**Background**

Integrators build cells that mill, deburr and load large workpieces. Each cell is made for one customer's site, and the integrator brings the CNC and the drives. They need a six-axis articulated robot arm with its motors, ready for that control. If another arm suits the site better, they buy that one.

**Goals**

- Payload 150 kg at the tool flange, with its centre of gravity up to 200 mm ahead of the flange and 150 mm off its axis. A further 50 kg of equipment sits on top of the forearm, near the elbow.
- Reach 2407 mm from axis 1 to the flange face.
- Speeds of at least 90, 70, 90, 120, 140 and 220°/s for axes 1 to 6.
- Travel of at least ±160° at axis 1, ±160° at axis 4, ±110° at axis 5 and ±300° at axis 6. From upright, the upper arm leans 30° back and 125° forward. From level, the forearm turns 55° down and 150° up.
- The control can read the true position of every joint, load included.
- A fitter can exchange any motor on site without parting the arm's joints.

**Constraints**

- 40 arms a year. Works cost, motors included, below €50,000.
- Mass up to 1000 kg.
- Chips and coolant jets: IP66. Clean air at 0.3 bar is available.
- Nothing may hang outside the arm that can snag on fixtures.
- Supply 400 V three-phase, 24 V for brakes.
- Floor plates already in use: eight M20 on a 500 mm circle, at 45° and 57.5° from front and back, and two 20 mm dowels 250 mm to each side.
- Tool interface ISO 9409-1-160-6-M10.
- The maker is a medium-sized machine builder with turning, milling, sheet-metal work, welding, painting and crane assembly. It buys castings, forgings, extrusions, gears, heat treatment, mouldings, printed parts and standard drive components.

**Design reasoning**

**What the load asks of each axis**

The payload weighs 1,470 N. Its centre lies √(402² + 150²) = 429 mm from the wrist centre, because the flange face is 202 mm ahead of it. Fully stretched, the wrist centre is 1,956 mm from axis 2.

- Axis 2: the payload gives 1,470 × 2.385 = 3,510 N·m and the 50 kg on the forearm 490 × 1.4 = 690 N·m. I estimate the arm itself at 450 kg, centred 0.84 m out: 3,700 N·m. The sum is 7,900 N·m.
- Axis 3: 1,470 × 1.385 = 2,040 N·m, plus about 1,000 N·m for the forearm and its load.
- Axes 4 and 5: 1,470 × 0.429 = 630 N·m, plus about 30 N·m for the wrist.
- Axis 6: 1,470 × 0.15 = 220 N·m.

Axis 1 carries no weight torque, but has to accelerate the whole arm.

**No balancer behind the shoulder**

A gas cylinder could relieve axis 2. To take off 3,000 N·m on a 0.2 m lever it must push 15 kN, and it would hang outside among the chips. I use a larger reducer instead, rated 8,000 N·m. The price is a thin margin, so mass ahead of the elbow matters: 10 kg more at the fork, about 1.65 m out, would add 160 N·m and use up the 100 N·m that is left.

This settles the materials. Base, column and upper arm are ductile iron, for stiffness. Elbow housing, fork and wrist body are aluminium A356-T6.

**An arm that straddles its joints**

A single cheek on the shoulder reducer would be simpler. But the motor's pinion fills that reducer's centre, so the cables would have to go round the outside. The upper arm therefore has two cheeks at each end. The far one is screwed to the reducer, and the near one turns on a hollow steel journal in a sealed ball bearing.

The journal's bore lets the cables in and the motor out. At axis 2 it is 206 mm, and the motor's flange measures 202 mm over its corners. At axis 3 it is 156 mm against 154 mm.

Two hatches cut through the upper arm's front and back walls. Suppose its two side walls alone, 14 mm thick and about 210 mm deep, carried the axis 2 peak of 20,000 N·m. Their section modulus is 2 × 14 × 210²/6 = 206,000 mm³, so the stress is 97 MPa. Common ductile iron yields at about 250 MPa. Fatigue at the hatch corners and screw holes still has to be worked out.

The shoulder carrier is held by 18 M16 screws on a 102 mm radius. At 80 kN each and a friction of 0.15 they would hold 22,000 N·m. That is only 10% above the peak, too little where a slip could let the arm down. So they are of class 12.9, on hardened washers, and are tightened to 110 kN each, which holds 30,000 N·m. A spigot centres the joint and one diamond pin clocks it.

The elbow carrier's 18 M12 screws, on a 90 mm radius, are hardly better off. At 43 kN each they hold 10,400 N·m, 13% above axis 3's peak of 9,250. They must be of class 12.9 too, tightened to 60 kN each, which holds 14,600 N·m and loads their 22 mm of thread in the aluminium housing with about 100 MPa in shear. Sand-cast A356-T6 yields in shear at about 95 MPa, so they need steel inserts or more length.

**Cables through the middle of axes 1 and 4**

Eighteen cables and an earth wire rise through axis 1. A motor on that axis would block them, so it stands 185 mm behind and drives a hollow centre gear. The cable tube has a 94 mm bore. Axis 4 is laid out the same way, with its motor 90 mm off the axis.

The cables twist by ±185° over at least 0.55 m, which is 336° a metre. Robot cable for 360° a metre is specified. But its bends are drawn at 3.2 diameters, and moving robot cable usually needs 7.5 or more, so they must be widened where they flex. Slit rubber grommets, clip-in collars and split clamps hold the cables, because the harness is made at the bench with its plugs on and has to be laid in sideways.

**Wrist motors kept out of the wrist**

A motor on axis 5 would be 185 mm long behind its flange, and the reducer is 70 mm deep. The fork leaves 195 mm between its near boss and the carrier's seat, so this does not fit. Motors 5 and 6 lie in the fork's root, 342.5 and 232.5 mm behind the wrist centre, and drive toothed belts at 1.5:1. A solid shaft runs inside a hollow one. The solid shaft drives reducer 5; the hollow one drives a mitre pair and reducer 6. Turning axis 5 therefore also turns axis 6's input, and the control must correct for it.

**Six axes from three motor sizes**

The cost aim speaks against six special drives. Two large motors (36 N·m), one medium (20 N·m) and three small (6.4 N·m) serve all axes, with bought cycloidal reducers. Total ratios are 184, 274, 227, 180, 180 and 85.5. At 85% efficiency the lower of motor and reducer gives:

- Axis 1: 3,900 N·m rated, 9,750 peak. With an estimated 2,000 kg·m² at full stretch, it reaches 105°/s in about 0.4 s.
- Axis 2: 8,000 N·m against 7,900.
- Axis 3: 3,700 against about 3,040.
- Axis 4: 980 against 660.
- Axis 5: 900 against 660.
- Axis 6: 410 against 220.

Axis 2 sets the fastest large motor: 80°/s × 274.3/6 = 3,660 rpm, with 3,700 allowed. Its 50 N·m brake holds 50 × 274 = 13,700 N·m.

Reducer 1 also takes the tilting moment: 7,900 plus 650 kg × 9.81 × 0.25 m, about 9,500 N·m, and over 20,000 at axis 2's peak. The supplier must confirm both for the main bearings.

**Measuring behind the reducer**

The motor's encoder cannot see wind-up in the gearing. Each joint has a magnetic ring on one side and a read head on the other, with a 1 mm air gap.

**Processes for forty arms a year**

Six links with cored rooms and many seats would take long welding and stress relief as weldments, or waste most of a billet. Sand castings serve the cost aim at 40 a year. They need draft, core openings and 3 mm of stock on machined faces. The core openings become the service openings.

Fifteen lids close them: 6 mm aluminium, laser cut, with countersunk screws. Each seats metal to metal on a narrow ledge, so a 2 mm sponge gasket is always squeezed to 1.3 mm. Cable collars and clamps are printed in PA12, which needs no mould. Journals and shafts are turned steel.

**Room for the integrator's own equipment**

Open threads on the upper arm, elbow housing and fork take valves, hoses and the 50 kg load. Four pads on the column take transport forks.

**Building and servicing it**

Reducer 1 is screwed to the hanging column, then to the base. The upper arm goes over the drum, followed by its journal and motor 2. The elbow follows in the same order, then reducer 4 and the fork. The wrist is built on a bench. The harness goes in before the remaining lids close.

Motor 1 leaves by the pot lid, motors 2 and 3 through their journals, motor 4 by the rear lid once motor 3 is out, and motors 5 and 6 under the belt cover. The brakes are in the motors, so the arm must be propped first.

**Check against the brief**

- Payload and forearm load: to be tested. Axis 2 has about 1% in hand on estimated masses. Before release these must be summed from the models, and motor 2's rating worked out for its closed room; if either falls short, the arm must get lighter.
- Reach: met, 250 + 1,000 + 956 + 202 = 2,408 mm.
- Speeds: met, 105, 80, 100, 140, 160 and 250°/s.
- Travel: met. Axes 1 and 4 ±185°, axis 5 ±123°, axis 6 ±360°; upper arm 38° back and 145° forward; forearm 65° down and 180° up.
- True joint position: measured on all six axes; the control can read it once the encoders' protocols are agreed.
- Motor exchange: met, with the arm propped.
- Mass: met by estimate, 885 kg.
- IP66: to be tested; lip seals, gaskets and sealing air are provided.
- Nothing outside to snag: met, all cables run inside from the connector panel at the base onward.
- Supply and floor pattern: met; the encoders also need 5 V from the cabinet.
- Ready for the integrator's control: not shown. The protocols of both encoders on each axis must be agreed with him.
- Tool flange: met in diameter, for tools that centre on its 200 mm rim or in a 100 mm bore. The screw heads need a 122 mm recess, in which a 100 mm spigot would lie 11 mm loose all round, so a removable stainless steel ring over the heads narrows it. The 8 mm heads leave 9 mm of the recess's 17 mm depth, to be checked against the standard.
- Works cost: not costed; quotes must be summed before release. Shared motors, sand castings and mould-free small parts serve it.

Buffers stand only behind axis 2 leaning back, axis 3 folding down and both ends of axis 5; elsewhere the control alone limits travel. If it fails, the arm can strike someone, so this need is missed. Axis 1, axis 2 leaning forward and axis 3 folding up need end stops too, sized for the energy at full speed and load, and the buffers must be checked for the same; axis 1 turns through 370°, so its stop must trail, and the elbow's stop takes some of axis 2's last 100 N·m.

Weak spots that stay open: motor 2 ends 4.8 mm short of its lid, so a replacement can hardly be longer unless the lid is made deeper. The castings have heavy places at the column's chin, the elbow's neck and the fork's lid lands; the foundry must show how it feeds them, and the first ones should be cut open there.

**An arm that can overrun its range**

The model that follows has none of these further end stops yet, and names no class for the elbow carrier's screws, nor inserts for their threads. All this, the cable bends, the check of the buffers, the fatigue of the upper arm, motor 2's rating and the sums of mass and cost hold up its release.

design.py (build123d, millimetres) builds the pieces and their assembly, and ends with product, the parts list, where each made piece names the folder of its shop programs. Part 1 of 4:

FILE: design.py
"""Six-axis robot mechanics, 150 kg payload, 2407 mm reach, with a secondary encoder on every axis."""

import math
from collections import defaultdict
from functools import cache
from typing import NamedTuple

from build123d import *


# ---------------------------------------------------------------- axes
# Each link is drawn with the upper arm upright and the forearm level: x ahead, -y the near side.
A2_AHEAD, A2_HEIGHT = 250, 565
UPPER_ARM, A4_OFFSET, FOREARM, TOOL_FACE = 1000, 105, 950, 202
RANGES = {"A1": (-185, 185), "A2": (-38, 145), "A3": (-180, 65), "A4": (-185, 185), "A5": (-123, 123), "A6": (-360, 360)}
POSE = {"A1": 0, "A2": -21, "A3": 0, "A4": -19, "A5": 29, "A6": 9}

# ---------------------------------------------------------------- shop standards
STOCK = 3  # on the machined faces of castings
DRAFT = math.tan(math.radians(1.1))
PRINT = 50  # how far a core stands out of its casting
LEAD, SEAL_LEAD = 0.5, 1  # lead-in chamfers; in milled bores they slope at 30 degrees
LEAD_SLOPE = math.tan(math.radians(30))
BREAK, CAST_BREAK = 0.3, 0.5  # off the cut edges that a hand meets, and off those where a cut runs out into a cast skin
FIT, PILOT, SPIGOT, FLOAT = 0.02, 0.03, 0.08, 0.3  # off the radius: a close fit, a pilot that centres an axis, a large spigot, and one that its bearing centres
PRESS, SEAT = 0.015, 0.005  # on the radius: a press fit, and a small bearing's seat (k5, N7)
LID, LID_GAP, RECESS = 6, 0.5, 6.2
LEDGE, CHANNEL, GASKET, GASKET_FREE = 2.5, 17, 1.3, 2  # a lid seats on its ledge; the sponge gasket in its channel is squeezed 35%
PITCH = {4: 0.7, 5: 0.8, 6: 1, 8: 1.25, 10: 1.5, 12: 1.75, 16: 2, 20: 2.5}
CLEARANCE = {4: 4.5, 5: 5.5, 6: 6.6, 8: 9, 10: 11, 12: 13.5, 16: 17.5}
CAP_HEAD = {4: 7, 5: 8.5, 6: 10, 8: 13, 10: 16, 12: 18, 16: 24}
WASHERS = {8: (16, 1.6), 10: (20, 2), 16: (28, 2.5)}  # hardened, under heads that bear on cast aluminium and those of the shoulder's carrier; captive up to M10
SUNK_HEAD = 2.24  # ISO 10642 head, in diameters
KEY_ROOM = 0.3  # over a key
PLUG, FINE = 20, 1.5  # thread of plugs and sockets
PASSAGE, BRANCH = 12, 10  # a grease passage, and one that is drilled into its side
GAUGE = (8, 6)  # a reamed hole for the pin of a mastering gauge: diameter, depth

AHEAD, BACK, FAR, NEAR, UP, DOWN = (1, 0, 0), (-1, 0, 0), (0, 1, 0), (0, -1, 0), (0, 0, 1), (0, 0, -1)


# ---------------------------------------------------------------- features
class Bolts(NamedTuple):
    """A screwed joint: thread, screw length, thickness under the heads, places on the joint face."""
    d: int
    length: int
    grip: float
    points: tuple
    standard: str = "ISO4762"


class Holes(NamedTuple):
    """Holes into a face: "drill", "ream", "tap", "counterbore" or "sink" (countersunk for a screw of size thread)."""
    face: Plane
    points: tuple
    d: float
    depth: float
    kind: str = "drill"
    pitch: float = 0
    thread: int = 0
    edge: float = 0  # off a mouth that stays open

    @property
    def mouth(self):
        return self.thread * SUNK_HEAD if self.kind == "sink" else self.d + 2 * self.edge


class Cut(NamedTuple):
    """A milled face or seat: the outline round the circles, from its floor up. Metal stands within width of the outline. A round seat has a lead-in."""
    floor: Plane
    circles: tuple
    height: float
    width: float
    lead: float = 0


class Round(float):
    """The radius that rounds a square corner of a section."""


class Cover(NamedTuple):
    """A flat lid: its outline, its screws, and the width of the land that it seals on."""
    circles: tuple
    points: tuple
    land: float = 18

    @property
    def bolts(self):
        return Bolts(5, 14, LID, self.points, "ISO10642")


def polar(r, angle, x=0, y=0):
    return x + r * math.cos(math.radians(angle)), y + r * math.sin(math.radians(angle))


def ring(r, count, start=0):
    return tuple(polar(r, start + 360 * k / count) for k in range(count))


def clusters(r, count, step, start=90):
    """Three groups of screws, one on each post of a reducer's carrier."""
    return tuple(polar(r, start + 120 * group + step * (k - (count - 1) / 2)) for group in range(3) for k in range(count))


def mirrored(*points):
    """The points, and their images across the x axis."""
    return (*points, *((x, -y) for x, y in reversed(points) if y))


def disc(r, x=0, y=0):
    return ((x, y, r),)


def oblong(length, width, r, x=0, y=0):
    a, b = length / 2 - r, width / 2 - r
    return tuple(dict.fromkeys((x + i * a, y + j * b, r) for i, j in ((1, -1), (1, 1), (-1, 1), (-1, -1))))


def grown(circles, by):
    return tuple((x, y, r + by) for x, y, r in circles)


def facing(way, at=(0, 0, 0), x=None):
    """A face through a point, with its normal."""
    return Plane(at, x or ((0, way[0], 0) if abs(way[0]) > 0.9 else AHEAD), way)


def arcs(circles):
    """For each circle, counter-clockwise: its centre, radius and the angles between which a taut band lies on it."""
    leaves = [math.degrees(math.atan2(b[1] - a[1], b[0] - a[0]) - math.acos((a[2] - b[2]) / math.dist(a[:2], b[:2])))
              for a, b in zip(circles, circles[1:] + circles[:1])]
    return [(*c, leaves[k - 1], leaves[k - 1] + (leaves[k] - leaves[k - 1]) % 360) for k, c in enumerate(circles)]


def outline(circles):
    """Arcs and tangents round the circles."""
    if len(circles) == 1:
        x, y, r = circles[0]
        return Wire.make_circle(r, Plane((x, y, 0)))
    bows = [[polar(r, a, x, y) for a in (start, (start + end) / 2, end)] for x, y, r, start, end in arcs(circles)]
    return Wire([edge for bow, after in zip(bows, bows[1:] + bows[:1]) for edge in (Edge.make_three_point_arc(*bow), Edge.make_line(bow[2], after[0]))])


def prism(face, circles, low, high):
    return Solid.extrude(face.offset(low) * Face(outline(circles)), face.z_dir * (high - low))


def lofted(face, *levels):
    """A ruled solid through (height over the face, circles)."""
    return Solid.make_loft([face.offset(height) * outline(circles) for height, circles in levels], ruled=True)


def drafted(face, circles, low, high, at=0, slope=DRAFT):
    """A boss or core print that narrows outward, with its true size at the height "at"."""
    return lofted(face, *((h, grown(circles, (at - h) * slope)) for h in (low, high)))


def section(profile):
    """Half the section of a round piece, from (radius, z) corners; a third number chamfers or rounds the corner."""
    face = Face(Wire.make_polygon(corners([corner[:2] if isinstance(corner[-1], Round) else corner for corner in profile])))
    for r, z, size in (corner for corner in profile if isinstance(corner[-1], Round)):
        face = face.fillet_2d(size, face.vertices().sort_by_distance((r, z))[:1])
    return Plane.XZ * face


def corners(profile):
    points = []
    for before, (r, z, *size), after in zip(profile[-1:] + profile[:-1], profile, profile[1:] + profile[:1]):
        for other in (before, after) if size else ():
            part = size[0] / math.dist((r, z), other[:2])
            points.append((r + (other[0] - r) * part, z + (other[1] - z) * part))
        points += [] if size else [(r, z)]
    return points


def revolved(face, profile):
    return face * Solid.revolve(section(profile), 360, Axis.Z)


def tapped(face, bolts):
    return Holes(face, bolts.points, bolts.d, math.ceil(bolts.length - bolts.grip + 2 * PITCH[bolts.d]), "tap", PITCH[bolts.d])


def cleared(face, bolts, grip=None):
    """The clearance holes in the piece that lies on the joint face."""
    grip = grip or bolts.grip
    return Holes(face.offset(grip), bolts.points, CLEARANCE[bolts.d], grip + 1, "sink" if bolts.standard == "ISO10642" else "drill", thread=bolts.d)


def threads(face, points, d, depth, pitch=None):
    return Holes(face, points, d, depth, "tap", pitch or PITCH[d])


def bare_threads(face, points, d, depth):
    """For the user's own screws: their mouths lie open, and are countersunk."""
    return threads(face, points, d, depth)._replace(edge=BREAK)


def passage(face, depth, *points):
    return Holes(face, points or ((0, 0),), PASSAGE, depth)


def port(face, depth, thread=14):
    """A grease passage, tapped for its plug."""
    return passage(face, depth), threads(face, ((0, 0),), PLUG, thread, FINE)


def gauge_hole(face):
    return Holes(face, ((0, 0),), *GAUGE, "ream", edge=BREAK)


def drill(*groups):
    """Cuts the holes from the piece that is being built."""
    tools = []
    for holes in groups:
        r, mouth = holes.d / 2, holes.mouth / 2
        top = [(r, r - mouth), (mouth, 0), (0, 0)] if mouth > r else [(r, 0), (0, 0)]
        tool = Solid.revolve(section([(0, -holes.depth), (r, -holes.depth), *top]), 360, Axis.Z)
        tools += [holes.face.location * Pos(*point) * tool for point in holes.points]
    add(tools, mode=Mode.SUBTRACT)


def machine(*cuts):
    """Cuts the milled faces and seats from the piece that is being built."""
    for cut in cuts:
        r, top = cut.circles[0][2], cut.height
        add(revolved(cut.floor, [(0, 0), (r, 0), (r, top - cut.lead / LEAD_SLOPE), (r + cut.lead, top), (0, top)]) if cut.lead else prism(cut.floor, cut.circles, 0, top), mode=Mode.SUBTRACT)


def blend(part, shape, radius, mode=Mode.ADD):
    """Adds or cuts a shape, and rounds the edges where it meets the part."""
    add(shape, mode=mode)
    fillet(part.edges(Select.NEW), radius)


def recess(seat, cover, height=RECESS + 4):
    return Cut(seat, grown(cover.circles, LID_GAP), height, cover.land + LID_GAP + 1)


def land(seat, cover, margin):
    """Metal under a lid's rim, so that the holes of its screws stay blind."""
    return prism(seat, grown(cover.circles, margin), -15, 0)


def window(seat, cover, depth):
    """The cored opening under a lid, with its print."""
    return drafted(seat, grown(cover.circles, -cover.land), -depth, RECESS + PRINT)


def bore(mouth, r, depth, width=STOCK + 1, lead=LEAD):
    return Cut(mouth.offset(-depth), disc(r), depth, width, lead)


# ---------------------------------------------------------------- bought drives
class Reducer(NamedTuple):
    """A two-stage cycloidal reducer; z runs from the output face into the unit, radii and heights."""
    carrier: float
    nose: tuple  # radius, start
    flange: tuple  # radius, start, end
    pilot: tuple  # radius, end
    spigot: tuple  # radius, length, on the output face
    hollow: float
    input: tuple  # radius, start, end
    case_bolts: Bolts
    carrier_bolts: Bolts
    ratio: float
    rated: int
    kg: tuple  # case, carrier, input


class Diamond(NamedTuple):
    """A locating pin whose head is relieved to two lands, so that it locates one way only."""
    d: int
    shank: int
    head: tuple  # diameter, length, land, width across the relief
    collar: tuple = ()  # diameter, thickness


class Motor(NamedTuple):
    """A servo motor with brake and absolute encoder; z runs from the flange along the shaft."""
    square: float
    corner: float  # radius over the flange's corners
    flange: float
    pilot: float
    stages: tuple  # radius and end of stator, brake and encoder cap
    shaft: tuple  # radius, length
    key: tuple  # width, height over the shaft, start, end
    sockets: tuple  # the stage that carries them, their heights
    bolts: Bolts
    torque: float
    kg: tuple  # housing, rotor
    plugs: tuple  # for power and feedback


class Plug(NamedTuple):
    """An angled plug on its threaded stub: radii, the height of its outlet, and how far that stands out."""
    stub: float
    r: float
    gland: float
    axis: float
    mouth: float


class Pinion(NamedTuple):
    """Heights from the motor's flange. One that reaches a reducer's planets has its teeth on a stem."""
    module: float
    teeth: int
    hub: float
    start: float
    face: tuple
    set_screw: tuple  # thread, length
    stem: tuple = ()  # radius, start


LARGE_PINION = Pinion(2.5, 24, 26, 28, (55, 87), (8, 10))
SHOULDER_PINION = Pinion(1.5, 18, 26, 35, (118, 143), (8, 10), (11, 93))
MEDIUM_PINION = Pinion(1.25, 18, 19, 20, (86, 106), (6, 6), (9, 66))
SMALL_PINION = Pinion(1.5, 24, 15.5, 14, (35, 55), (5, 6))
PLANETS, PINS = {2: 82, 3: 68}, 60  # teeth of the three planets, and pins in the case; with its carrier held, a unit's ratio is one less
REDUCERS = {
    1: Reducer(188, (204, 4), (245, 32, 103), (205, 118), (100, 6), 56, (75, 88, 138), Bolts(16, 100, 71, ring(229, 18, 10)), Bolts(16, 55, 30, ring(150, 18)), 35.6, 3900, (42, 62, 10)),
    2: Reducer(146, (160, 26), (190, 40, 85), (162, 120), (75, 3), 0, (42, 15, 120), Bolts(12, 65, 45, ring(177, 24, 7.5)), Bolts(16, 60, 35, ring(102, 18), "ISO10644"),
               1 + PINS * PLANETS[2] / SHOULDER_PINION.teeth, 8000, (22, 56, 1.5)),
    3: Reducer(108, (120, 6), (147, 22, 62), (120, 112), (64, 3), 0, (32, 0, 65), Bolts(12, 60, 40, ring(134, 16, 11.25)), Bolts(12, 130, 108, clusters(90, 6, 14)),
               PINS * PLANETS[3] / MEDIUM_PINION.teeth, 3700, (14, 25, 0.7)),
    4: Reducer(82, (96, 6), (116, 35, 65), (96, 85), (46, 5), 29, (40, 60, 158), Bolts(8, 45, 30, ring(107, 16, 11.25)), Bolts(10, 40, 19, clusters(60, 4, 22), "ISO10644"), 45, 980, (8, 10, 2.8)),
    5: Reducer(76, (88, 5), (110, 14, 32), (86, 70), (40, 3), 0, (16, 35, 70), Bolts(8, 35, 18, ring(100, 12)), Bolts(8, 45, 26, clusters(56, 5, 19, 0), "ISO10644"), 120, 900, (5, 8, 0.18)),
    6: Reducer(63, (69, 14.5), (87.5, 16, 62), (68, 72), (20, 4), 0, (16, 45, 78), Bolts(6, 60, 46, ring(78.5, 10, 18)), Bolts(8, 25, 11, clusters(53, 4, 16) + clusters(38, 4, 22)), 57, 410, (3.9, 4.6, 0.18)),
}
# The spigot centres a carrier on its link, one diamond pin clocks it, and the screws carry the torque.
PIN = Diamond(6, 12, (9.94, 3, 1.5, 8))  # its head is no longer than the shortest spigot, and is shut in between link and carrier
PIN_ROOM = 0.3  # between its head and the floor of the carrier's hole
CARRIER_PINS = {1: (125, 0), 2: (86, 10), 4: (60, 270), 5: (56, 60)}  # radius, angle
REAR_SEAL = (100, 115, 15)  # closes the back of reducer 3
STUB = 12
PLUGS = {"Large power plug": Plug(12, 17, 11, 24, 40), "Power plug": Plug(9, 13, 8.5, 21, 30), "Feedback plug": Plug(9, 13, 8.5, 21, 30)}
LARGE = Motor(165, 101, 20, 55, ((81, 175), (62, 215), (45, 248)), (16, 80), (10, 3, 36, 76), (0, 40, 73), Bolts(10, 35, 20, ring(90, 4, 45)), 36, (24, 8), ("Large power plug", "Feedback plug"))
MEDIUM = Motor(126, 77, 12, 55, ((62, 175), (50, 230), (38, 270)), (12, 55), (8, 3, 21, 52), (0, 45, 78), Bolts(8, 25, 12, ring(69, 4, 45)), 20, (13, 4.5), LARGE.plugs)
SMALL = Motor(100, 66, 10, 40, ((49, 105), (37, 168), (33, 185)), (9.5, 55), (6, 2.5, 14, 52), (1, 122, 152), Bolts(8, 20, 10, ring(57.5, 4, 45)), 6.4, (5.3, 1.7), ("Power plug", "Feedback plug"))
CENTRE_GEARS = {1: (124, 25), 4: (96, 16)}  # teeth, width
MOTOR_1_BEHIND = LARGE_PINION.module * (LARGE_PINION.teeth + CENTRE_GEARS[1][0]) / 2
MOTOR_4_BELOW = SMALL_PINION.module * (SMALL_PINION.teeth + CENTRE_GEARS[4][0]) / 2
MOTOR_4_SWING = 10  # toward the near side
MOTOR_TURN = 25  # of motors 2 and 3 about their axes


def pin_hole(face, axis, depth, d=PIN.d):
    return Holes(face, (polar(*CARRIER_PINS[axis]),), d, depth, "ream")


class Adapter(NamedTuple):
    motor: Motor
    r: float
    spigot: float
    bolts: Bolts


# between each large or medium motor and its casting
LARGE_ADAPTER = Adapter(LARGE, 110, 64, Bolts(10, 30, 16, ring(96, 4)))
MEDIUM_ADAPTER = Adapter(MEDIUM, 86, 64, Bolts(8, 30, 14, ring(75, 4)))
ADAPTER_SPIGOT, O_RING, O_GROOVE = 10, 3, (2.4, 4)  # groove depth and width


class Support(NamedTuple):
    """The second bearing of axis 2 or 3; depths are measured from the robot's middle toward the near side."""
    journal: float
    bearing: tuple  # outer radius, width
    seat: float  # face of the casting that takes the housing
    spigot: float
    housing_bolts: Bolts
    journal_bolts: Bolts


SUPPORTS = {
    2: Support(110, (135, 24), 156, 141, Bolts(8, 25, 11, ring(153, 12, 15)), Bolts(6, 25, 12, ring(118.5, 16, 11.25))),
    3: Support(85, (107.5, 22), 116, 112, Bolts(6, 25, 11, ring(122, 12, 15)), Bolts(6, 25, 12, ring(94, 12, 15))),
}
HOUSING_NOSE, BEARING_AT, HEAD_AT, JOURNAL_SEAT, JOURNAL_STEP = 176, 135, 127, 215, 1
JOURNAL_WALL = 7  # motors 2 and 3 come out through their journals
SEAL_WIDTH, SEAL_GRIP = 16, 0.1

# secondary encoders: a magnetic ring on one side of each joint and a read head on the other
SCALE_WIDTH, AIR_GAP = 9, 1
HEAD_SIZE, HEAD_SCREWS_AT, HEAD_SOCKET_AT = (15, 28, 10), 10.5, 8.5
HEAD_STUB, HEAD_PLUG = (5, 0.5, 4), (3.25, 14)  # the socket's thread, pitch and length; the plug's radius and length
HEAD_TURNS = {1: 235, 2: 215, 3: 180, 4: 90, 5: 150, 6: 108}
SCALES = {1: (51, 54), 2: (105, 109), 3: (80, 84), 4: (25, 27.5), 5: (44, 49), 6: (63, 69)}  # inner and outer radius


def head_bolts(axis):
    return Bolts(4, 16, HEAD_SIZE[2], mirrored((SCALES[axis][1] + AIR_GAP + HEAD_SCREWS_AT, 10)))


# cable tubes through the hollow reducers: radius, bore, length, flange radius, screws
TUBES = {1: (55, 47, 240, 76, Bolts(6, 20, 8, ring(66, 6))), 4: (28, 22, 228, 40, Bolts(4, 12, 6, ring(34.5, 4, 45)))}
TUBE_SEALS = {1: (55, 65, 12), 4: (28, 36, 7)}
TUBE_CHAMFERS = {1: 2.5, 4: 1}  # under the encoder ring, where the tube passes the read head

# the harness: diameters by kind and axis, and each cable's lane where it is held
KINDS = ("power", "feedback", "encoder")
WIRES = {(kind, axis): d for kind, sizes in zip(KINDS, ((15, 15, 13, 9, 9, 9), (7,) * 6, (5, 5, 5, 5, 5, 4))) for axis, d in enumerate(sizes, 1)}
EARTH_WIRE, EARTH_LANE = 3.6, (-32, -13)
ROWS = {1: 35.5, 2: 18, 6: 4, 5: -7.5, 4: -19, 3: -33}  # across the base tube, and in this order across the panel
BASE_LANES = {(kind, axis): (x, y) for kind, x in zip(KINDS, (8, -7, -19)) for axis, y in ROWS.items()}
ARM_LANES = dict(zip(((kind, axis) for axis in (3, 4, 5, 6) for kind in KINDS), (-55, -43, -35.5, -19, -9.5, -2, 6.5, 16, 23.5, 39.5, 49, 56)))
FOREARM_LANES = dict(zip(((kind, axis) for axis in (5, 6) for kind in KINDS), (polar(12, a) for a in (0, 300, 60, 240, 120, 180))))
WAY = 8  # for the cable of encoder 6
SQUEEZE, SLIT = 0.6, 0.2  # off a cable's diameter where it is held, and the cut through which it is laid into a grommet


class Grommet(NamedTuple):
    """The bore that it is pressed into, how much larger its radius is, its holes as (diameter, place), and its slits as (place, angle)."""
    r: float
    grip: float
    thickness: float
    holes: list
    slits: list


GROMMETS = {  # the last hole of the two large ones stays open for the sealing air
    "Base cable grommet": Grommet(TUBES[1][1], 0.6, 8, [*((WIRES[wire] - SQUEEZE, lane) for wire, lane in BASE_LANES.items()), (EARTH_WIRE - SQUEEZE, EARTH_LANE), (10, (31, 0))],
                                  [(lane, 180) for lane in (*(BASE_LANES["power", axis] for axis in ROWS), EARTH_LANE)]),
    "Forearm cable grommet": Grommet(TUBES[4][1], 0.6, 8, [*((WIRES[wire] - SQUEEZE, lane) for wire, lane in FOREARM_LANES.items()), (6, (0, 0))],
                                     [((x, y), math.degrees(math.atan2(y, x))) for x, y in FOREARM_LANES.values()]),
    "Wrist cable grommet": Grommet(WAY / 2, 0.25, 5, [(WIRES["encoder", 6] - SQUEEZE, (0, 0))], [((0, 0), 0)]),
}
LANE_WEB, LANE_LIP, COLLAR_WIDTH, COLLAR_WALL, COLLAR_SLIT, COLLAR_EAR, DRIVER_ROOM = 2.5, 5.5, 30, 11, 3, 8, 16


class Collar(NamedTuple):
    """Clamped on a motor's brake, it holds the cables that are clipped into its lanes: their radius, and the angle of each from the motor's x."""
    motor: Motor
    r: float
    middle: float
    wires: tuple  # clockwise; a number leaves that much room for a driver
    at: float  # from the motor's flange
    lane_length: float = COLLAR_WIDTH

    @property
    def lanes(self):
        widths = [LANE_WEB + {**WIRES, "earth": EARTH_WIRE}.get(wire, wire) for wire in self.wires]
        return {wire: self.middle + math.degrees((sum(widths) / 2 - sum(widths[:k]) - widths[k] / 2) / self.r) for k, wire in enumerate(self.wires)}


COLLAR_BOLTS = Bolts(5, 25, COLLAR_SLIT + 2 * COLLAR_EAR, ((0, 0),))
COLLARS = {
    "Pot cable collar": Collar(LARGE, 91, 0, tuple((kind, axis) for axis, kinds in ((1, ("feedback", "power", "encoder")), (2, KINDS)) for kind in kinds), 177),
    "Shoulder cable collar": Collar(LARGE, 91, 180, (*ARM_LANES, "earth"), 177, 20),  # short lanes, so that its cables have room to turn under the lid
    "Elbow cable collar": Collar(MEDIUM, 69.5, -49, (*list(ARM_LANES)[:5], DRIVER_ROOM, *list(ARM_LANES)[5:]), 192),
}
CLAMP = (130, 16, 10)  # one half
CLAMP_BOLTS = Bolts(5, 30, 2 * CLAMP[2], ((-28, 0), (31, 0)))

# ---------------------------------------------------------------- lids
TEARDROP_SLANT = 15
COVERS = {
    "Shoulder lid": Cover(((0, 0, 143), (302, 0, 63)), mirrored((356, 0), (262, 65), (126, 104), (0, 134), (-95, 95), (-134, 0)), 17),
    "Elbow lid": Cover(((0, 0, 122), (300, 0, 61)), mirrored((352, 0), (260, 62), (124, 89), (0, 113), (-80, 80), (-113, 0))),
    "Hatch": Cover(oblong(380, 284, 100), tuple((s * x, s * y) for s in (1, -1) for x, y in ((-104, 132), (-18, 133), (70, 133), (144, 115), (181, 41), (181, -36), (159, -102)))),
    "Side lid": Cover(((-70, -14, 45), (62, 12, 50), (98, 50, 22), (-58, 32, 40)), ((-78, 55), (15, 63), (108, 57), (100, -3), (18, -37), (-76, -49), (-106, -8))),
    "Rear lid": Cover(oblong(180, 208, 80), tuple(polar(71, a, math.copysign(10, math.cos(math.radians(a))), math.copysign(24, 180 - a)) for a in range(22, 360, 45))),
    "Elbow top lid": Cover(disc(70), ring(61, 8, 22.5)),
    "Fork top lid": Cover(disc(86), ring(77, 8, 22.5)),
    "Belt cover": Cover(((0, 0, 90), (-380, 64, 20), (-401, 0, 20), (-380, -64, 20)), mirrored((-412, 0), (-354, 75), (-254, 77), (-163, 78), (-62, 80), (0, 81), (81, 0))),
    "Motor lid": Cover(((-215, 0, 86), (-340, 0, 86)), tuple(polar(77, a, -215) for a in (-90, -30, 30, 90)) + tuple(polar(77, a, -340) for a in (90, 150, 210, 270))),
    "Pot lid": Cover(((-180, 0, 150), (15, -120, 30), (15, 50, 30)), (*(polar(139, a, -180) for a in range(90, 271, 45)), (-112, -139), (-45, -139), (30, -132), (35, -35), (30, 62), (-75, 104)), 20),
    "Bottom lid": Cover(disc(199), ring(189, 12, 15), 19),
    "Connector panel": Cover(oblong(276, 134, 20), mirrored((-126, 55), (-43, 58), (43, 58), (126, 55))),
}

# ---------------------------------------------------------------- base
FOOT_R, FOOT_AHEAD, FOOT_SIDE, FOOT = 280, 250, 270, 20
BASE_R, BASE_HEIGHT, BASE_DECK, BASE_ROOM = 200, 162, 132, 180
BOX_BACK, BOX_SIDE, BOX_HEIGHT = 244, 141, 149
FLOOR_CIRCLE, FLOOR_HOLE, DOWEL = 250, 24, 20  # for M20 anchors and ISO 8734 pins
FLOOR_HOLES = tuple(polar(FLOOR_CIRCLE, way + side * a) for way in (0, 180) for side in (1, -1) for a in (45, 57.5))
BASE_TOP = facing(UP, (0, 0, BASE_HEIGHT))
CARRIER_1_SEAT = facing(DOWN, (0, 0, BASE_HEIGHT))
BASE_UNDER = facing(DOWN, (0, 0, BASE_DECK))
BOTTOM_SEAT = facing(DOWN, (0, 0, RECESS + 1))
PANEL_SEAT = facing(BACK, (-BOX_BACK, 0, 77))
BOX_FLANK = facing(NEAR, (0, -BOX_SIDE - 0.5, 0))
EARTH_AT, AIR_AT = (-228, 98), (-222, 46)
INNER_EARTHS = mirrored((-60, -113.5))
INLET_1_TURN, INLET_1_R, INLET_1_DEPTH = 50, 120, 15  # the grease of axis 1 rises through the carrier and leaves by the column
INLET_1 = facing((*polar(1, INLET_1_TURN), 0), (*polar(BASE_R + 1, INLET_1_TURN), BASE_HEIGHT - INLET_1_DEPTH))
GAUGE_1_SEATS = tuple(facing(FAR, (0, y, z)) for y, z in ((202, 110), (248, 285)))  # in line at axis 1's zero
BASE_CUTS = {
    "bottom": (Cut(facing(DOWN), disc(FOOT_R + 3), STOCK + 1, FOOT_R + 5 - BASE_ROOM), recess(BOTTOM_SEAT, COVERS["Bottom lid"], RECESS + 1),
               Cut(BASE_UNDER, disc(168), STOCK + 1, 168 - TUBES[1][0] + STOCK + 1), bore(BASE_UNDER, TUBES[1][0], BASE_HEIGHT - BASE_DECK - 6)),
    "top": (Cut(BASE_TOP, disc(BASE_R + 12), STOCK + 1, BASE_R + 16 - TUBES[1][0]), bore(BASE_TOP, REDUCERS[1].spigot[0], 7, 50)),
}
PANEL_FLANK = oblong(22, 2 * BOX_SIDE + 60, 11, -BOX_BACK - 11)  # the panel's face is milled with the cutter's flank, half from each side
BASE_CUTS["bottom"] += (Cut(facing(DOWN, (0, 0, 78)), PANEL_FLANK, 78, 10),)
BASE_CUTS["top"] += (Cut(facing(UP, (0, 0, 76)), PANEL_FLANK, BOX_HEIGHT - 75, 10),)
BASE_HOLES = (
    Holes(facing(UP, (0, 0, FOOT)), FLOOR_HOLES, FLOOR_HOLE, FOOT + 1, edge=BREAK),
    Holes(facing(UP, (0, 0, FOOT)), mirrored((0, FLOOR_CIRCLE)), DOWEL, FOOT + 1, "ream", edge=BREAK),
    cleared(CARRIER_1_SEAT, REDUCERS[1].carrier_bolts),
    tapped(BASE_UNDER, TUBES[1][4]),
    tapped(BOTTOM_SEAT, COVERS["Bottom lid"].bolts),
    tapped(PANEL_SEAT, COVERS["Connector panel"].bolts),
    threads(BOX_FLANK, (EARTH_AT,), 6, 15),
    threads(BASE_UNDER, INNER_EARTHS, 6, 15),
    threads(BOX_FLANK, (AIR_AT,), 10, 24, 1),
    pin_hole(BASE_TOP, 1, BASE_HEIGHT - BASE_DECK + 1),
    *port(INLET_1, BASE_R - INLET_1_R + BRANCH),
    Holes(BASE_TOP, (polar(INLET_1_R, INLET_1_TURN),), BRANCH, INLET_1_DEPTH),
    gauge_hole(GAUGE_1_SEATS[0]),
)


@cache
def base_skin():
    floor, slope = Plane.XY, 2 * DRAFT
    with BuildPart() as base:
        add(drafted(floor, disc(FOOT_R), -STOCK, FOOT, slope=slope))
        add(drafted(floor, oblong(FOOT_AHEAD + BOX_BACK + STOCK, 2 * FOOT_SIDE, 10, (FOOT_AHEAD - BOX_BACK - STOCK) / 2), -STOCK, FOOT, slope=slope), mode=Mode.INTERSECT)
        add(revolved(floor, [(0, 10), (BASE_R + 22, 10), (BASE_R + 20, FOOT + 1), (BASE_R + 3, FOOT + 22), (BASE_R, BASE_HEIGHT + STOCK), (0, BASE_HEIGHT + STOCK)]))
        add(lofted(floor, (5, oblong(140, 2 * BOX_SIDE + 2, 3, 65.5 - BOX_BACK)), (BOX_HEIGHT, oblong(140, 2 * BOX_SIDE - 4, 3, 68.5 - BOX_BACK))))  # connector box
        add(lofted(floor, (10, oblong(136, 272, 8, 168)), (BASE_HEIGHT - 4, oblong(78, 224, 8, 139))))  # front buttress
        for x in (1, -1):
            for y in (1, -1):
                add(lofted(floor, (10, oblong(62, 108, 8, x * 63, y * 204)), (BASE_HEIGHT - 4, oblong(44, 44, 8, x * 58, y * 172))))  # side rib
    return base.part


@cache
def base_core():
    with BuildPart() as core:
        add(revolved(Plane.XY, [(0, -PRINT), (BASE_ROOM - 1, -PRINT), (BASE_ROOM, 0), (BASE_ROOM, BASE_DECK - STOCK, 6), (TUBES[1][0] - STOCK, BASE_DECK - STOCK),
                                (TUBES[1][0] - STOCK, BASE_HEIGHT + STOCK), (TUBES[1][0] - STOCK - 2, BASE_HEIGHT + PRINT), (0, BASE_HEIGHT + PRINT)]))
        add(prism(PANEL_SEAT, grown(COVERS["Connector panel"].circles, -COVERS["Connector panel"].land), -130, PRINT) - prism(BASE_UNDER, disc(172), -40, STOCK))
    return core.part


def make_base():
    with BuildPart() as base:
        add(base_skin())
        add(base_core(), mode=Mode.SUBTRACT)
        machine(*BASE_CUTS["bottom"], *BASE_CUTS["top"])
        drill(*BASE_HOLES)
    return base.part


# ---------------------------------------------------------------- column
COLUMN_WALL, GEAR_ROOM = 12, 190
COLUMN_FOOT = BASE_HEIGHT + REDUCERS[1].flange[2]
SKIRT_R, FLANK_FROM, FLANK_LEAN = 248, 411, 25
SLOPE_FROM, SLOPE = (-176, 458), 42  # the back of the skirt rises toward the drum
DECK, DECK_TOP, HEAD_1_FACE, MOTOR_1_SEAT = 335, 353, 360, 369
POT_BEHIND, POT_TOP = 180, 655
POT_ROWS = ((300, 70), (372, 141), (412, 158), (POT_TOP + STOCK, 151))  # height, radius
DRUM_ROWS = ((-163, 187, 165), (-144, 187, 165), (-80, 188.4, 204), (0, 190, 219), (58, 188.8, 211))  # y, radius, how far ahead its nose meets the skirt
DRUM_FACE, BULKHEAD, ADAPTER_2_FACE = 55, (2, 18), -5
THREAD_BOSS_R, THREAD_BOSS_DEPTH = 11, 25  # behind each screw of that adapter, from its face
CHIN_ROWS = ((275, disc(SKIRT_R - 2)), (430, disc(176, 172, -14)))  # the skirt flares into the drum
CHEEK_ROOM, CHEEK_ROOM_R = {NEAR: (176, 460), FAR: (134, 210)}, 200  # distance from the middle, length
PAD_AHEAD, PAD_FACE, PAD_MIDDLE, PAD_PITCH, PAD_WIDTH = 110, 262, 328.5, 22.25, 30
BUFFERS = {"Shoulder buffer": (60, 36, 32), "Elbow buffer": (54, 36, 20)}  # each is met within a degree past the range
BUFFER_BOLTS = Bolts(6, 16, 5, ((-15, 0), (15, 0)), "ISO10642")  # sunk in the pad's steel back, so that all the polyurethane is stroke
BUFFER_2_SLOPE, BUFFER_2_ALONG, BUFFER_2_SIDE = 37, 172, 208
BUFFER_POST = ((26, 160, 12), (22, 218, 12), (-22, 218, 12), (-26, 160, 12))

A2 = (A2_AHEAD, 0, A2_HEIGHT)
COLUMN_UNDER = facing(DOWN, (0, 0, COLUMN_FOOT))
POT_SEAT = facing(UP, (0, 0, POT_TOP))
ADAPTER_1_SEAT = facing(UP, (-MOTOR_1_BEHIND, 0, MOTOR_1_SEAT))
HEAD_1_SEAT = facing(UP, (0, 0, HEAD_1_FACE)).rotated((0, 0, HEAD_TURNS[1]))
A2_NEAR, A2_FAR = facing(NEAR, A2), facing(FAR, A2)
ADAPTER_2_SEAT = facing(NEAR, A2, (polar(1, MOTOR_TURN)[0], 0, polar(1, MOTOR_TURN)[1])).offset(-ADAPTER_2_FACE)
GAUGE_2_SEAT = facing(NEAR, (A2_AHEAD - 205, -CHEEK_ROOM[NEAR][0], A2_HEIGHT - 20))  # meets the gauge on the arm's pad at axis 2's zero


def buffer_2_seat(side):
    along, up = Vector(*polar(1, 180 - BUFFER_2_SLOPE)), Vector(*polar(1, 90 - BUFFER_2_SLOPE))
    x, z, _ = along * BUFFER_2_ALONG - up * CHEEK_ROOM_R
    return Plane((A2_AHEAD + x, side * BUFFER_2_SIDE, A2_HEIGHT + z), (along.X, 0, along.Y), (up.X, side * DRAFT, up.Y))


PORTS_2 = ((facing(UP, (A2_AHEAD - 20, 0, A2_HEIGHT + 191)), 50), (facing((0.707, 0, -0.707), (328, 0, 367)), 81))  # grease outlet and inlet of axis 2, and how deep each turns into the reducer's room
OUTLET_1 = facing((*polar(1, 100), 0), (*polar(SKIRT_R, 100), 322))
COLUMN_CUTS = {
    "bottom": (Cut(COLUMN_UNDER, disc(292), STOCK + 1, 104), bore(COLUMN_UNDER, REDUCERS[1].pilot[0], 17, 18), bore(facing(DOWN, (0, 0, DECK)), *TUBE_SEALS[1][1:], 10, SEAL_LEAD)),
    "top": (Cut(POT_SEAT, grown(COVERS["Pot lid"].circles, 4), STOCK + 1, 26), Cut(ADAPTER_1_SEAT, disc(LARGE_ADAPTER.r + 1), STOCK + 1, 60),
            bore(ADAPTER_1_SEAT, LARGE_ADAPTER.spigot, 12, lead=SEAL_LEAD), Cut(HEAD_1_SEAT, disc(22, 66), STOCK + 1, 22)),
    "far": (Cut(A2_FAR.offset(DRUM_FACE), disc(192), STOCK + 1, 35), bore(A2_FAR.offset(DRUM_FACE), REDUCERS[2].pilot[0], DRUM_FACE - BULKHEAD[1])),
    "near": (Cut(A2_NEAR.offset(SUPPORTS[2].seat), disc(167), STOCK + 1, 31), bore(A2_NEAR.offset(SUPPORTS[2].seat), SUPPORTS[2].spigot, 30),
             Cut(ADAPTER_2_SEAT, disc(LARGE_ADAPTER.r + 1), STOCK + 1, 60), bore(ADAPTER_2_SEAT, LARGE_ADAPTER.spigot, 25, lead=SEAL_LEAD)),
}
COLUMN_HOLES = (
    tapped(COLUMN_UNDER, REDUCERS[1].case_bolts),
    tapped(POT_SEAT, COVERS["Pot lid"].bolts),
    tapped(ADAPTER_1_SEAT, LARGE_ADAPTER.bolts),
    tapped(HEAD_1_SEAT, head_bolts(1)),
    tapped(A2_FAR.offset(DRUM_FACE), REDUCERS[2].case_bolts),
    tapped(A2_NEAR.offset(SUPPORTS[2].seat), SUPPORTS[2].housing_bolts),
    tapped(ADAPTER_2_SEAT, LARGE_ADAPTER.bolts),
    *(tapped(buffer_2_seat(side), BUFFER_BOLTS) for side in (1, -1)),
    *(bare_threads(facing(way, (0, way[1] * PAD_FACE, PAD_MIDDLE)), tuple((x, k * PAD_PITCH) for x in (PAD_AHEAD, -PAD_AHEAD) for k in steps), d, depth)
      for way in (NEAR, FAR) for steps, d, depth in (((-2, 0, 2), 16, 24), ((-1, 1), 8, 16))),  # for transport forks
    *(holes for face, depth in PORTS_2 for holes in (*port(face, depth + PASSAGE / 2, 16), Holes(facing(FAR, face.offset(-depth).origin).offset(BULKHEAD[1]), ((0, 0),), BRANCH, BULKHEAD[1]))),
    *port(OUTLET_1, SKIRT_R - GEAR_ROOM + 2),
    gauge_hole(GAUGE_1_SEATS[1]),
    gauge_hole(GAUGE_2_SEAT),
)


def cheek_room(way, wall=0):
    """Where a cheek of the upper arm swings past the column's flank."""
    side, length = CHEEK_ROOM[way]
    x, z = polar(length, 180 - BUFFER_2_SLOPE)
    circles = ((0, 0, CHEEK_ROOM_R + wall), (x, -way[1] * z, CHEEK_ROOM_R + wall))
    return drafted(facing(way, A2), circles, side - wall, 300, BUFFER_2_SIDE, -DRAFT)


def column_body(wall):
    """Skirt, pot and drum: the outside, or the room inside that wall."""
    floor = DECK_TOP if wall else COLUMN_FOOT - 30
    with BuildPart() as skirt:
        add(prism(Plane.XY, disc(SKIRT_R - wall), floor, POT_TOP - 8 - wall))
        for side in (1, -1):
            flank = Vector(0, side * math.cos(math.radians(FLANK_LEAN)), math.sin(math.radians(FLANK_LEAN)))
            back = Vector(-math.sin(math.radians(SLOPE)), side * 0.05, math.cos(math.radians(SLOPE)))
            split(bisect_by=Plane((0, side * SKIRT_R, FLANK_FROM), z_dir=flank).offset(-wall), keep=Keep.BOTTOM)
            split(bisect_by=Plane((SLOPE_FROM[0], side * 160, SLOPE_FROM[1]), z_dir=back).offset(-wall), keep=Keep.BOTTOM)
        fillet([e for e in skirt.edges() if e.bounding_box().min.Z > floor + 5 and e.bounding_box().size.Z > 1 and abs(e.center().Y) > 20], 14 - wall / 2)
    with BuildPart() as pot:
        add(lofted(Plane.XY, *((z, ((-POT_BEHIND, 0, r - wall * (1.4 if z < 400 else 1)), (80, 30 - r, 30 - wall), (80, r / 2 - 30, 30 - wall))) for z, r in POT_ROWS)))
        if not wall:
            fillet([e for e in pot.edges() if e.bounding_box().size.Z < 0.1 and 350 < e.center().Z < 420 and e.center().X < -100], 30)
    with BuildPart() as drum:
        add(lofted(A2_NEAR, *((min(-y, -DRUM_ROWS[0][0] - wall), ((0, 0, r - wall), (-200, 290 - A2_HEIGHT, 30 - wall), (nose - A2_AHEAD - 8, 290 - A2_HEIGHT, 30 - wall))) for y, r, nose in DRUM_ROWS)))
        fillet(drum.faces().sort_by(Axis.Y)[0].edges(), 17 - wall)
    with BuildPart() as body:
        add(skirt.part)
        add(pot.part)
        add(drum.part)
        if not wall:
            blend(body, lofted(Plane.XY, *CHIN_ROWS), 10)
    return body.part


@cache
def column_skin():
    with BuildPart() as column:
        add(column_body(0))
        for way in (NEAR, FAR):
            side = facing(way, (0, 0, PAD_MIDDLE), UP)
            add(prism(Plane.XY, tuple((way[1] * x, way[1] * y, r) for x, y, r in BUFFER_POST), FLANK_FROM, 550))
            for x in (PAD_AHEAD, -PAD_AHEAD):
                blend(column, drafted(side, ((60, x, PAD_WIDTH / 2), (-58, x, PAD_WIDTH / 2)), 190, PAD_FACE, PAD_FACE, 3 * DRAFT), 6)
            add(cheek_room(way), mode=Mode.SUBTRACT)
        add(drafted(A2_FAR, disc(CHEEK_ROOM_R - 2), DRUM_FACE + STOCK, 300, DRUM_FACE, -DRAFT), mode=Mode.SUBTRACT)
        add(drafted(A2_NEAR, disc(168), SUPPORTS[2].seat + STOCK, 300, SUPPORTS[2].seat, -DRAFT), mode=Mode.SUBTRACT)
        split(bisect_by=COLUMN_UNDER.offset(STOCK), keep=Keep.BOTTOM)
    return column.part


def thread_bosses():
    """On the bulkhead's far side, so that the holes of the adapter's screws end short of the grease."""
    return [prism(ADAPTER_2_SEAT, disc(THREAD_BOSS_R, *point), -THREAD_BOSS_DEPTH, 0) for point in LARGE_ADAPTER.bolts.points]


@cache
def column_core():
    wall, pot = COLUMN_WALL, COVERS["Pot lid"]
    with BuildPart() as core:
        add(column_body(wall))
        split(bisect_by=facing(UP, (0, 0, DECK_TOP)), keep=Keep.TOP)
        add(prism(POT_SEAT, oblong(130, 300, 5, 50), -wall, 10) - prism(A2_FAR, disc(174), -200, 200), mode=Mode.SUBTRACT)  # roof between lid and drum
        add([cheek_room(way, wall) for way in (NEAR, FAR)], mode=Mode.SUBTRACT)
        add(prism(A2_FAR, ((0, 0, CHEEK_ROOM_R + wall - 3), (0, 100, 130)), BULKHEAD[0] - STOCK, 300), mode=Mode.SUBTRACT)  # bulkhead and reducer seat
        add([prism(face, disc(16), -depth - 14, 0) for face, depth in PORTS_2], mode=Mode.SUBTRACT)
        add(prism(ADAPTER_2_SEAT, disc(LARGE_ADAPTER.r), -10, STOCK), mode=Mode.SUBTRACT)  # keeps the adapter's threads out of the grease
        add(prism(A2_NEAR, disc(176), SUPPORTS[2].seat - 22, 300), mode=Mode.SUBTRACT)  # near end wall
        add(prism(POT_SEAT, grown(pot.circles, 5), -20, 10), mode=Mode.SUBTRACT)  # land of the lid
        add(prism(ADAPTER_1_SEAT, disc(150), -30, STOCK) & prism(Plane.XY, disc(300, -365), 300, 400), mode=Mode.SUBTRACT)
        add(prism(HEAD_1_SEAT, disc(20, 66), -10, STOCK), mode=Mode.SUBTRACT)
        add(prism(POT_SEAT, grown(pot.circles, -pot.land), -30, PRINT))
        add(revolved(Plane.XY, [(0, COLUMN_FOOT - PRINT), (GEAR_ROOM, COLUMN_FOOT - PRINT), (GEAR_ROOM, DECK, 8), (TUBES[1][0] + 2, DECK), (TUBES[1][0] + 2, DECK_TOP + 15), (0, DECK_TOP + 15)]))  # gear room
        add(prism(ADAPTER_1_SEAT, disc(42), 292 - MOTOR_1_SEAT, -20))
        add(prism(ADAPTER_1_SEAT, disc(LARGE_ADAPTER.spigot - STOCK), -30, 10))
        inner, near = REDUCERS[2].pilot[0] - STOCK, SUPPORTS[2].spigot - STOCK
        add(revolved(A2_FAR, [(0, -163 - PRINT), (near - 1, -163 - PRINT), (near, -163), (near, -120), (LARGE_ADAPTER.spigot - STOCK, -120), (LARGE_ADAPTER.spigot - STOCK, BULKHEAD[1] - 1),
                              (inner, BULKHEAD[1] - 1), (inner, DRUM_FACE + STOCK), (inner - 1, DRUM_FACE + PRINT), (0, DRUM_FACE + PRINT)]))
        add(thread_bosses(), mode=Mode.SUBTRACT)
    return core.part


def make_column():
    with BuildPart() as column:
        add(column_skin())
        add(column_core(), mode=Mode.SUBTRACT)
        machine(*(cut for cuts in COLUMN_CUTS.values() for cut in cuts))
        add(thread_bosses())  # as cast: the cutter of the reducer's seat runs round them
        drill(*COLUMN_HOLES)
    return column.part


# ---------------------------------------------------------------- upper arm: origin on axis 2, z toward axis 3
ARM_SIDE, ARM_WALL = 280, 14
SHOULDER_R, HEAD_R = 170, 149
ARM_FRONT, ARM_BACK = ((93, 270), (80, 590)), ((-219, 740), (-232, 440))  # the straight stretches that carry the hatches
ARM_ROWS = ((-ARM_SIDE, 14, 42), (-252, 2, 2), (0, -3, -3), (230, 2, 2), (ARM_SIDE, 16, 48))  # y, and how far the outline draws in at the ends and in the waist
NEAR_CHEEK, FAR_CHEEK_2, FAR_CHEEK_3 = 185, 144, 154
SHOULDER_GAP = ((200, 262, 85), (95, 254, 80), (0, 254, 80), (-95, 305, 105), (-180, 378, 130), (-270, 455, 150))  # x, crown, corner radius
ELBOW_GAP = ((200, 560, 150), (88, 632, 140), (0, 715, 125), (-65, 752, 120), (-270, 742, 120))
CARRIER_2_FACE, CARRIER_2_PAD, CASE_3_FACE = 140, 123, 150
HATCH_HEIGHTS = (429, 582)
ACCESSORY_ROWS, ACCESSORY_BEHIND, ACCESSORY_PITCH = (380, 620), 81, 10
EYE_BOSSES = tuple(polar(132.5, a, 0, UPPER_ARM) for a in (60, 120))
LUGS = ((47, 440), (43, 540), (40, 660), (-190, 315), (-193, 440), (-189, 540), (-183, 660))
BUFFER_3_SEAT = Plane((15.5, 70, 726.5), FAR, (0.8, 0, 0.6))
MASTER_PADS, MASTER_SIDE, MASTER_PITCH = ((-SHOULDER_R - 22, 0), (-HEAD_R - 20, UPPER_ARM)), 217.5, 20  # the faces that take the mastering gauges of axes 2 and 3
FAR_PAD_END = 238  # their twins on the far cheeks stay as cast
INLET_3 = facing(UP, (0, 170, UPPER_ARM + HEAD_R))  # over the reducer's case

A3 = (0, 0, UPPER_ARM)
ARM_NEAR, ARM_FAR = facing(NEAR), facing(FAR)
A3_NEAR, A3_FAR = facing(NEAR, A3), facing(FAR, A3)


def side_seat(way, axis, rise):
    x, z = polar(1, 90 + TEARDROP_SLANT)
    return facing(way, axis, (x, 0, rise * z)).offset(ARM_SIDE - RECESS)


def hatch_seat(line, height):
    (x0, z0), (x1, z1) = line
    out = Vector(z1 - z0, 0, x0 - x1).normalized()
    return facing(tuple(out), (x0 + (x1 - x0) * (height - z0) / (z1 - z0), 0, height)).offset(0.5 - RECESS)


CLAMP_SEATS = tuple(facing(NEAR, (-48, -235, z)) for z in (195, 840))
CLAMP_BOSS = oblong(76, 16, 8, 1.5)
ARM_EARTH = facing(NEAR, (36, -240, 165))
ARM_LIDS = {
    "near": ((side_seat(NEAR, (0, 0, 0), 1), "Shoulder lid"), (side_seat(NEAR, A3, -1), "Elbow lid")),
    "far": ((side_seat(FAR, (0, 0, 0), 1), "Shoulder lid"), (side_seat(FAR, A3, -1), "Elbow lid")),
    "front": ((hatch_seat(ARM_FRONT, HATCH_HEIGHTS[0]), "Hatch"),),
    "back": ((hatch_seat(ARM_BACK, HATCH_HEIGHTS[1]), "Hatch"),),
}
ARM_CUTS = {side: tuple(recess(seat, COVERS[name]) for seat, name in lids) for side, lids in ARM_LIDS.items()}
ARM_CUTS["near"] += tuple(cut for axis, face in ((2, ARM_NEAR), (3, A3_NEAR)) for r in [SUPPORTS[axis].journal] for cut in (
    Cut(face.offset(JOURNAL_SEAT), disc(r + (15.5 if axis == 2 else 18)), STOCK + 1, 23), bore(face.offset(JOURNAL_SEAT), r + JOURNAL_STEP, JOURNAL_SEAT - NEAR_CHEEK + 2)))
ARM_CUTS["near"] += (*(Cut(seat, grown(CLAMP_BOSS, 4), STOCK + 1, 12) for seat in CLAMP_SEATS), Cut(ARM_EARTH, disc(11), STOCK + 1, 11),
                     *(Cut(ARM_NEAR.offset(188), oblong(22, 50, 11, x - 11, z), 73, 10) for x, z in MASTER_PADS))
ARM_CUTS["far"] += (Cut(ARM_FAR.offset(CARRIER_2_FACE + REDUCERS[2].carrier_bolts.grip), disc(118), STOCK + 1, 48),)
ARM_BACK_CUTS = (  # reached through the far cheek with a side cutter
    Cut(ARM_NEAR.offset(-CARRIER_2_FACE), disc(CARRIER_2_PAD + 1), STOCK + 1, 50),
    Cut(A3_NEAR.offset(-CASE_3_FACE), disc(HEAD_R), STOCK + 1, 33),
)
ARM_PILOTS = (bore(ARM_NEAR.offset(-CARRIER_2_FACE), REDUCERS[2].spigot[0], 36), bore(A3_NEAR.offset(-CASE_3_FACE), REDUCERS[3].pilot[0], 38, lead=0))  # reducer 3 leads in by its own chamfer
ARM_HOLES = (
    *(tapped(seat, COVERS[name].bolts) for lids in ARM_LIDS.values() for seat, name in lids),
    tapped(ARM_NEAR.offset(JOURNAL_SEAT), SUPPORTS[2].journal_bolts),
    tapped(A3_NEAR.offset(JOURNAL_SEAT), SUPPORTS[3].journal_bolts),
    cleared(ARM_FAR.offset(CARRIER_2_FACE), REDUCERS[2].carrier_bolts),
    pin_hole(ARM_FAR.offset(CARRIER_2_FACE + REDUCERS[2].carrier_bolts.grip), 2, REDUCERS[2].carrier_bolts.grip + 1),
    tapped(A3_NEAR.offset(-CASE_3_FACE), REDUCERS[3].case_bolts),
    tapped(BUFFER_3_SEAT, BUFFER_BOLTS),
    *(tapped(seat, CLAMP_BOLTS) for seat in CLAMP_SEATS),
    threads(ARM_EARTH, ((0, 0),), 6, 15),
    *(bare_threads(ARM_NEAR.offset(ARM_SIDE), tuple((k * ACCESSORY_PITCH - ACCESSORY_BEHIND, z) for z in ACCESSORY_ROWS for k in steps), d, 8)
      for steps, d in (((-2, 0, 2), 6), ((-1, 1), 4))),
    bare_threads(ARM_NEAR.offset(ARM_SIDE), EYE_BOSSES, 12, 18),
    *port(INLET_3, HEAD_R - REDUCERS[3].pilot[0] + 1),
    *(holes for x, z in MASTER_PADS for holes in (
        bare_threads(facing(BACK, (x, -MASTER_SIDE, z)), ((-MASTER_PITCH, 0), (0, 0), (MASTER_PITCH, 0)), 6, 12),
        gauge_hole(facing(BACK, (x, -250, z))),
        bare_threads(facing((-1, DRAFT, 0), (x - STOCK, FAR_PAD_END, z), (DRAFT, 1, 0)), tuple((200 - FAR_PAD_END + side * MASTER_PITCH, 0) for side in (1, -1)), 6, 12))),
)

def arm_stations(ends, waist):
    """Where the side view passes from an axis's round to a hatch's straight, and back: point and heading."""
    def on_circle(r, z, angle):
        return Vector(*polar(r - ends, angle, 0, z)), angle + 90

    def on_line(line):
        heading = math.degrees(math.atan2(line[1][1] - line[0][1], line[1][0] - line[0][0])) % 360
        return [(Vector(*polar(waist, heading + 90, *point)), heading) for point in line]

    return [on_circle(SHOULDER_R, 0, 24), *on_line(ARM_FRONT), *(on_circle(HEAD_R, UPPER_ARM, a) for a in (-15, 160)), *on_line(ARM_BACK), on_circle(SHOULDER_R, 0, 196)]


def arm_outline(y, ends, waist):
    """The bowed side view: round about each axis, straight at the hatches, and two tangent arcs between."""
    def arc(start, heading, end):
        return Edge.make_tangent_arc(start, polar(1, heading), end)

    def two_arcs(k):
        (a, first), (b, last), chord = stations[k], stations[k + 1], nominal[k + 1][0] - nominal[k][0]
        middle = 2 * (math.degrees(math.atan2(chord.Y, chord.X)) % 360) - (first + last) / 2
        u, v = (Vector(*polar(1, (heading + middle) / 2)) for heading in (first, last))
        joint = a + u * ((b - a).cross(v).Z / u.cross(v).Z)
        return arc(a, first, joint), arc(joint, middle, b)

    stations, nominal, edges = arm_stations(ends, waist), arm_stations(0, waist - ends), []
    for k in (0, 4):
        edges += [arc(*stations[k - 1], stations[k][0]), *two_arcs(k), Edge.make_line(stations[k + 1][0], stations[k + 2][0]), *two_arcs(k + 2)]
    return ARM_FAR.offset(y).location * Rot(180, 0, 0) * Wire(edges)


def arm_body(wall):
    side, edge, middle = (1, 0.6, 0.4), (0.4, 1, 1), (0, 1, 1)  # the share of the wall across, at the ends and in the waist
    return Solid.make_loft([arm_outline(y - math.copysign(wall * a, y), ends + wall * b, waist + wall * c)
                            for (y, ends, waist), (a, b, c) in zip(ARM_ROWS, (side, edge, middle, edge, side))], ruled=True)


def fork_gap(rows, far, open_end, wall):
    """The gap between two cheeks, from the front of the arm to its back."""
    way, sections = math.copysign(1, rows[0][1] - open_end), []
    for k, (x, crown, r) in enumerate(rows):
        before, after = rows[max(k - 1, 0)], rows[min(k + 1, len(rows) - 1)]
        crown += way * wall * math.hypot(1, (after[1] - before[1]) / (after[0] - before[0]))
        y0, y1, r = -NEAR_CHEEK - wall, far + wall, r + wall
        angles, reach = ((15, 45, 75), r / math.cos(math.radians(15))) if wall else ((0, 45, 90), r)  # inside, the corners have two facets
        near_corner, far_corner = ([(x, y + side * (dy - r), crown + way * (dz - r)) for dy, dz in (polar(reach, a) for a in angles)] for y, side in ((y0, -1), (y1, 1)))
        bows = [Wire.make_polygon(points, close=False).edges() if wall else [Edge.make_three_point_arc(*points)] for points in (near_corner, far_corner[::-1])]
        cheeks = Wire.make_polygon([far_corner[0], (x, y1, open_end), (x, y0, open_end), near_corner[0]], close=False).edges()
        sections.append(Wire([*bows[0], Edge.make_line(near_corner[2], far_corner[2]), *bows[1], *cheeks]))
    return Solid(Shell([Face(face.outer_wire()) if min(face.bounding_box().size) < 0.01 else face for face in Solid.make_loft(sections).faces()]))


def arm_gaps(wall):
    return [fork_gap(SHOULDER_GAP, FAR_CHEEK_2, -220, wall), fork_gap(ELBOW_GAP, FAR_CHEEK_3, UPPER_ARM + 200, wall)]


@cache
def arm_skin():
    with BuildPart() as arm:
        add(arm_body(0))
        fillet([e for e in arm.edges() if e.bounding_box().size.Y < 0.1 and abs(e.center().Y) > 1], 8)
        for gap in arm_gaps(0):
            blend(arm, gap, 10, Mode.SUBTRACT)
        add(prism(ARM_FAR, disc(CARRIER_2_PAD), CARRIER_2_FACE - STOCK, 170))
        add(prism(A3_FAR, disc(HEAD_R - 1), CASE_3_FACE - STOCK, 178))
        add([drafted(ARM_NEAR, disc(12, *at), 235, ARM_SIDE, ARM_SIDE) for at in EYE_BOSSES])
        add([drafted(ARM_FAR, disc(25, x, -z), 200, ARM_SIDE - 0.5, ARM_SIDE) for x, z in LUGS])
        add([drafted(face, oblong(50, 26, 6, x + 25 - STOCK, up * z), low, high, high) for x, z in MASTER_PADS for face, up, low, high in ((ARM_NEAR, 1, 190, 260), (ARM_FAR, -1, 160, FAR_PAD_END))])
        add(drafted(BUFFER_3_SEAT, grown(oblong(*BUFFERS["Elbow buffer"][:2], 16), 4), -45, 0, slope=0.15))
    return arm.part


@cache
def arm_core():
    with BuildPart() as core:
        add(arm_body(ARM_WALL))
        add(arm_gaps(ARM_WALL - 2), mode=Mode.SUBTRACT)
        add([prism(face, disc(r), 150, JOURNAL_SEAT + STOCK) for face, r in ((ARM_NEAR, 130), (A3_NEAR, 108))], mode=Mode.SUBTRACT)  # bosses
        add(prism(ARM_FAR, disc(122), 130, CARRIER_2_FACE + REDUCERS[2].carrier_bolts.grip + STOCK), mode=Mode.SUBTRACT)
        add(prism(A3_FAR, disc(HEAD_R + 5), 140, 185), mode=Mode.SUBTRACT)
        add([prism(ARM_NEAR, disc(13, *at), 245, ARM_SIDE) for at in EYE_BOSSES], mode=Mode.SUBTRACT)
        add([*(prism(seat, CLAMP_BOSS, -45, STOCK) for seat in CLAMP_SEATS), prism(ARM_EARTH, disc(8), -50, STOCK)], mode=Mode.SUBTRACT)
        add([land(seat, COVERS[name], 10) for lids in ARM_LIDS.values() for seat, name in lids], mode=Mode.SUBTRACT)
        add([window(seat, COVERS[name], 20) for lids in ARM_LIDS.values() for seat, name in lids])
        add([prism(face, disc(r - STOCK), start, 230) for face, r, start in ((ARM_NEAR, SUPPORTS[2].journal + JOURNAL_STEP, 170), (A3_NEAR, SUPPORTS[3].journal + JOURNAL_STEP, 170), (ARM_FAR, REDUCERS[2].spigot[0], 125))])
        add(prism(A3_FAR, disc(REDUCERS[3].pilot[0] - STOCK), 140, 200))
    return core.part


def make_upper_arm():
    with BuildPart() as arm:
        add(arm_skin())
        add(arm_core(), mode=Mode.SUBTRACT)
        machine(*(cut for cuts in ARM_CUTS.values() for cut in cuts), *ARM_BACK_CUTS, *ARM_PILOTS)
        drill(*ARM_HOLES)
    return arm.part


# ---------------------------------------------------------------- elbow housing: origin on axis 3, x along the forearm
ELBOW_SIDE, ELBOW_WALL, ELBOW_SIDE_WALL = 119, 11, 16
ELBOW_BACK, NECK = -145, 438
# x, half width, bottom, lower and upper edge of the flat side, top, fullness below and above
ELBOW_ROWS = (
    (ELBOW_BACK - STOCK, 119, -112, -50, 55, 118, 2.6, 2.6), (-75, 119, -136, -65, 80, 138, 2.6, 2.6), (0, 119, -144, -65, 92, 158, 2.5, 2.6),
    (75, 119, -132, -55, 104, 181, 2.2, 2.6), (150, 119, -114, -48, 108, 199, 1.8, 2.5), (225, 119, -95, -34, 108, 213, 1.6, 2.2),
    (300, 119, -77, -12, 108, 221, 1.6, 2.1), (350, 119, -60, 18, 107, 224, 1.6, 2.0), (400, 119, -30, 78, 106, 224, 1.85, 2.0), (NECK + STOCK, 119, -14, 103, 106, 224, 2.0, 2.0),
)
CARRIER_3_FACE, ADAPTER_3_FACE, REDUCER_ROOM = 88, 58, 152
MOTOR_4_FACE, PLATE_4, BULKHEAD_4 = 292, 20, 13  # the plate that carries motor 4, and the wall that it is screwed to
PLATE_4_R, GEAR_4_BEARING, GEAR_4_ROOM, PINION_4_WAY = 72, (35, 45, 10), 80, 21  # bearing 61814
GEAR_4_SEAT, GEAR_4_RELIEF, GEAR_4_FLOAT = 8, (41, 0.5), 0.5  # depth of the bearing's seat; radius and depth of the relief behind its inner ring; end room over the seat's shoulder
PLATE_4_BOLTS = Bolts(6, 25, BULKHEAD_4, tuple(polar(62, a - MOTOR_4_SWING) for a in range(-30, 211, 60)), "ISO10642")
PLATE_4_PIN, PLATE_4_PINS = (6, 20), tuple(polar(62, a - MOTOR_4_SWING) for a in (0, 180))
PLATE_4_DIAMOND = Diamond(PLATE_4_PIN[0], PLATE_4_PIN[1] // 2, (5.96, 8, 1.5, 5), (8, 2))  # the second of the two pins; its collar is shut in between plate and wall
TOP_LID_TILT = 16
TOP_PADS, PAD_PITCH_4 = (153, 373), 22.5
SCOOP_AT, SCOOP_R, SCOOP_DEPTH, BRIDGE = 305, 75, 24, 22

ELBOW_NEAR, ELBOW_FAR = facing(NEAR), facing(FAR)
A4_AHEAD = facing(AHEAD, (0, 0, A4_OFFSET))
MOTOR_4_AT = polar(MOTOR_4_BELOW, 270 - MOTOR_4_SWING)
MOTOR_4_SEAT = facing(BACK, A4_AHEAD.from_local_coords((*MOTOR_4_AT, MOTOR_4_FACE)))  # this motor leaves by the rear lid once motor 3 is out
PLATE_4_SEAT = A4_AHEAD.offset(MOTOR_4_FACE + PLATE_4)
GEAR_4_FLOOR = PLATE_4_SEAT.offset(BULKHEAD_4)
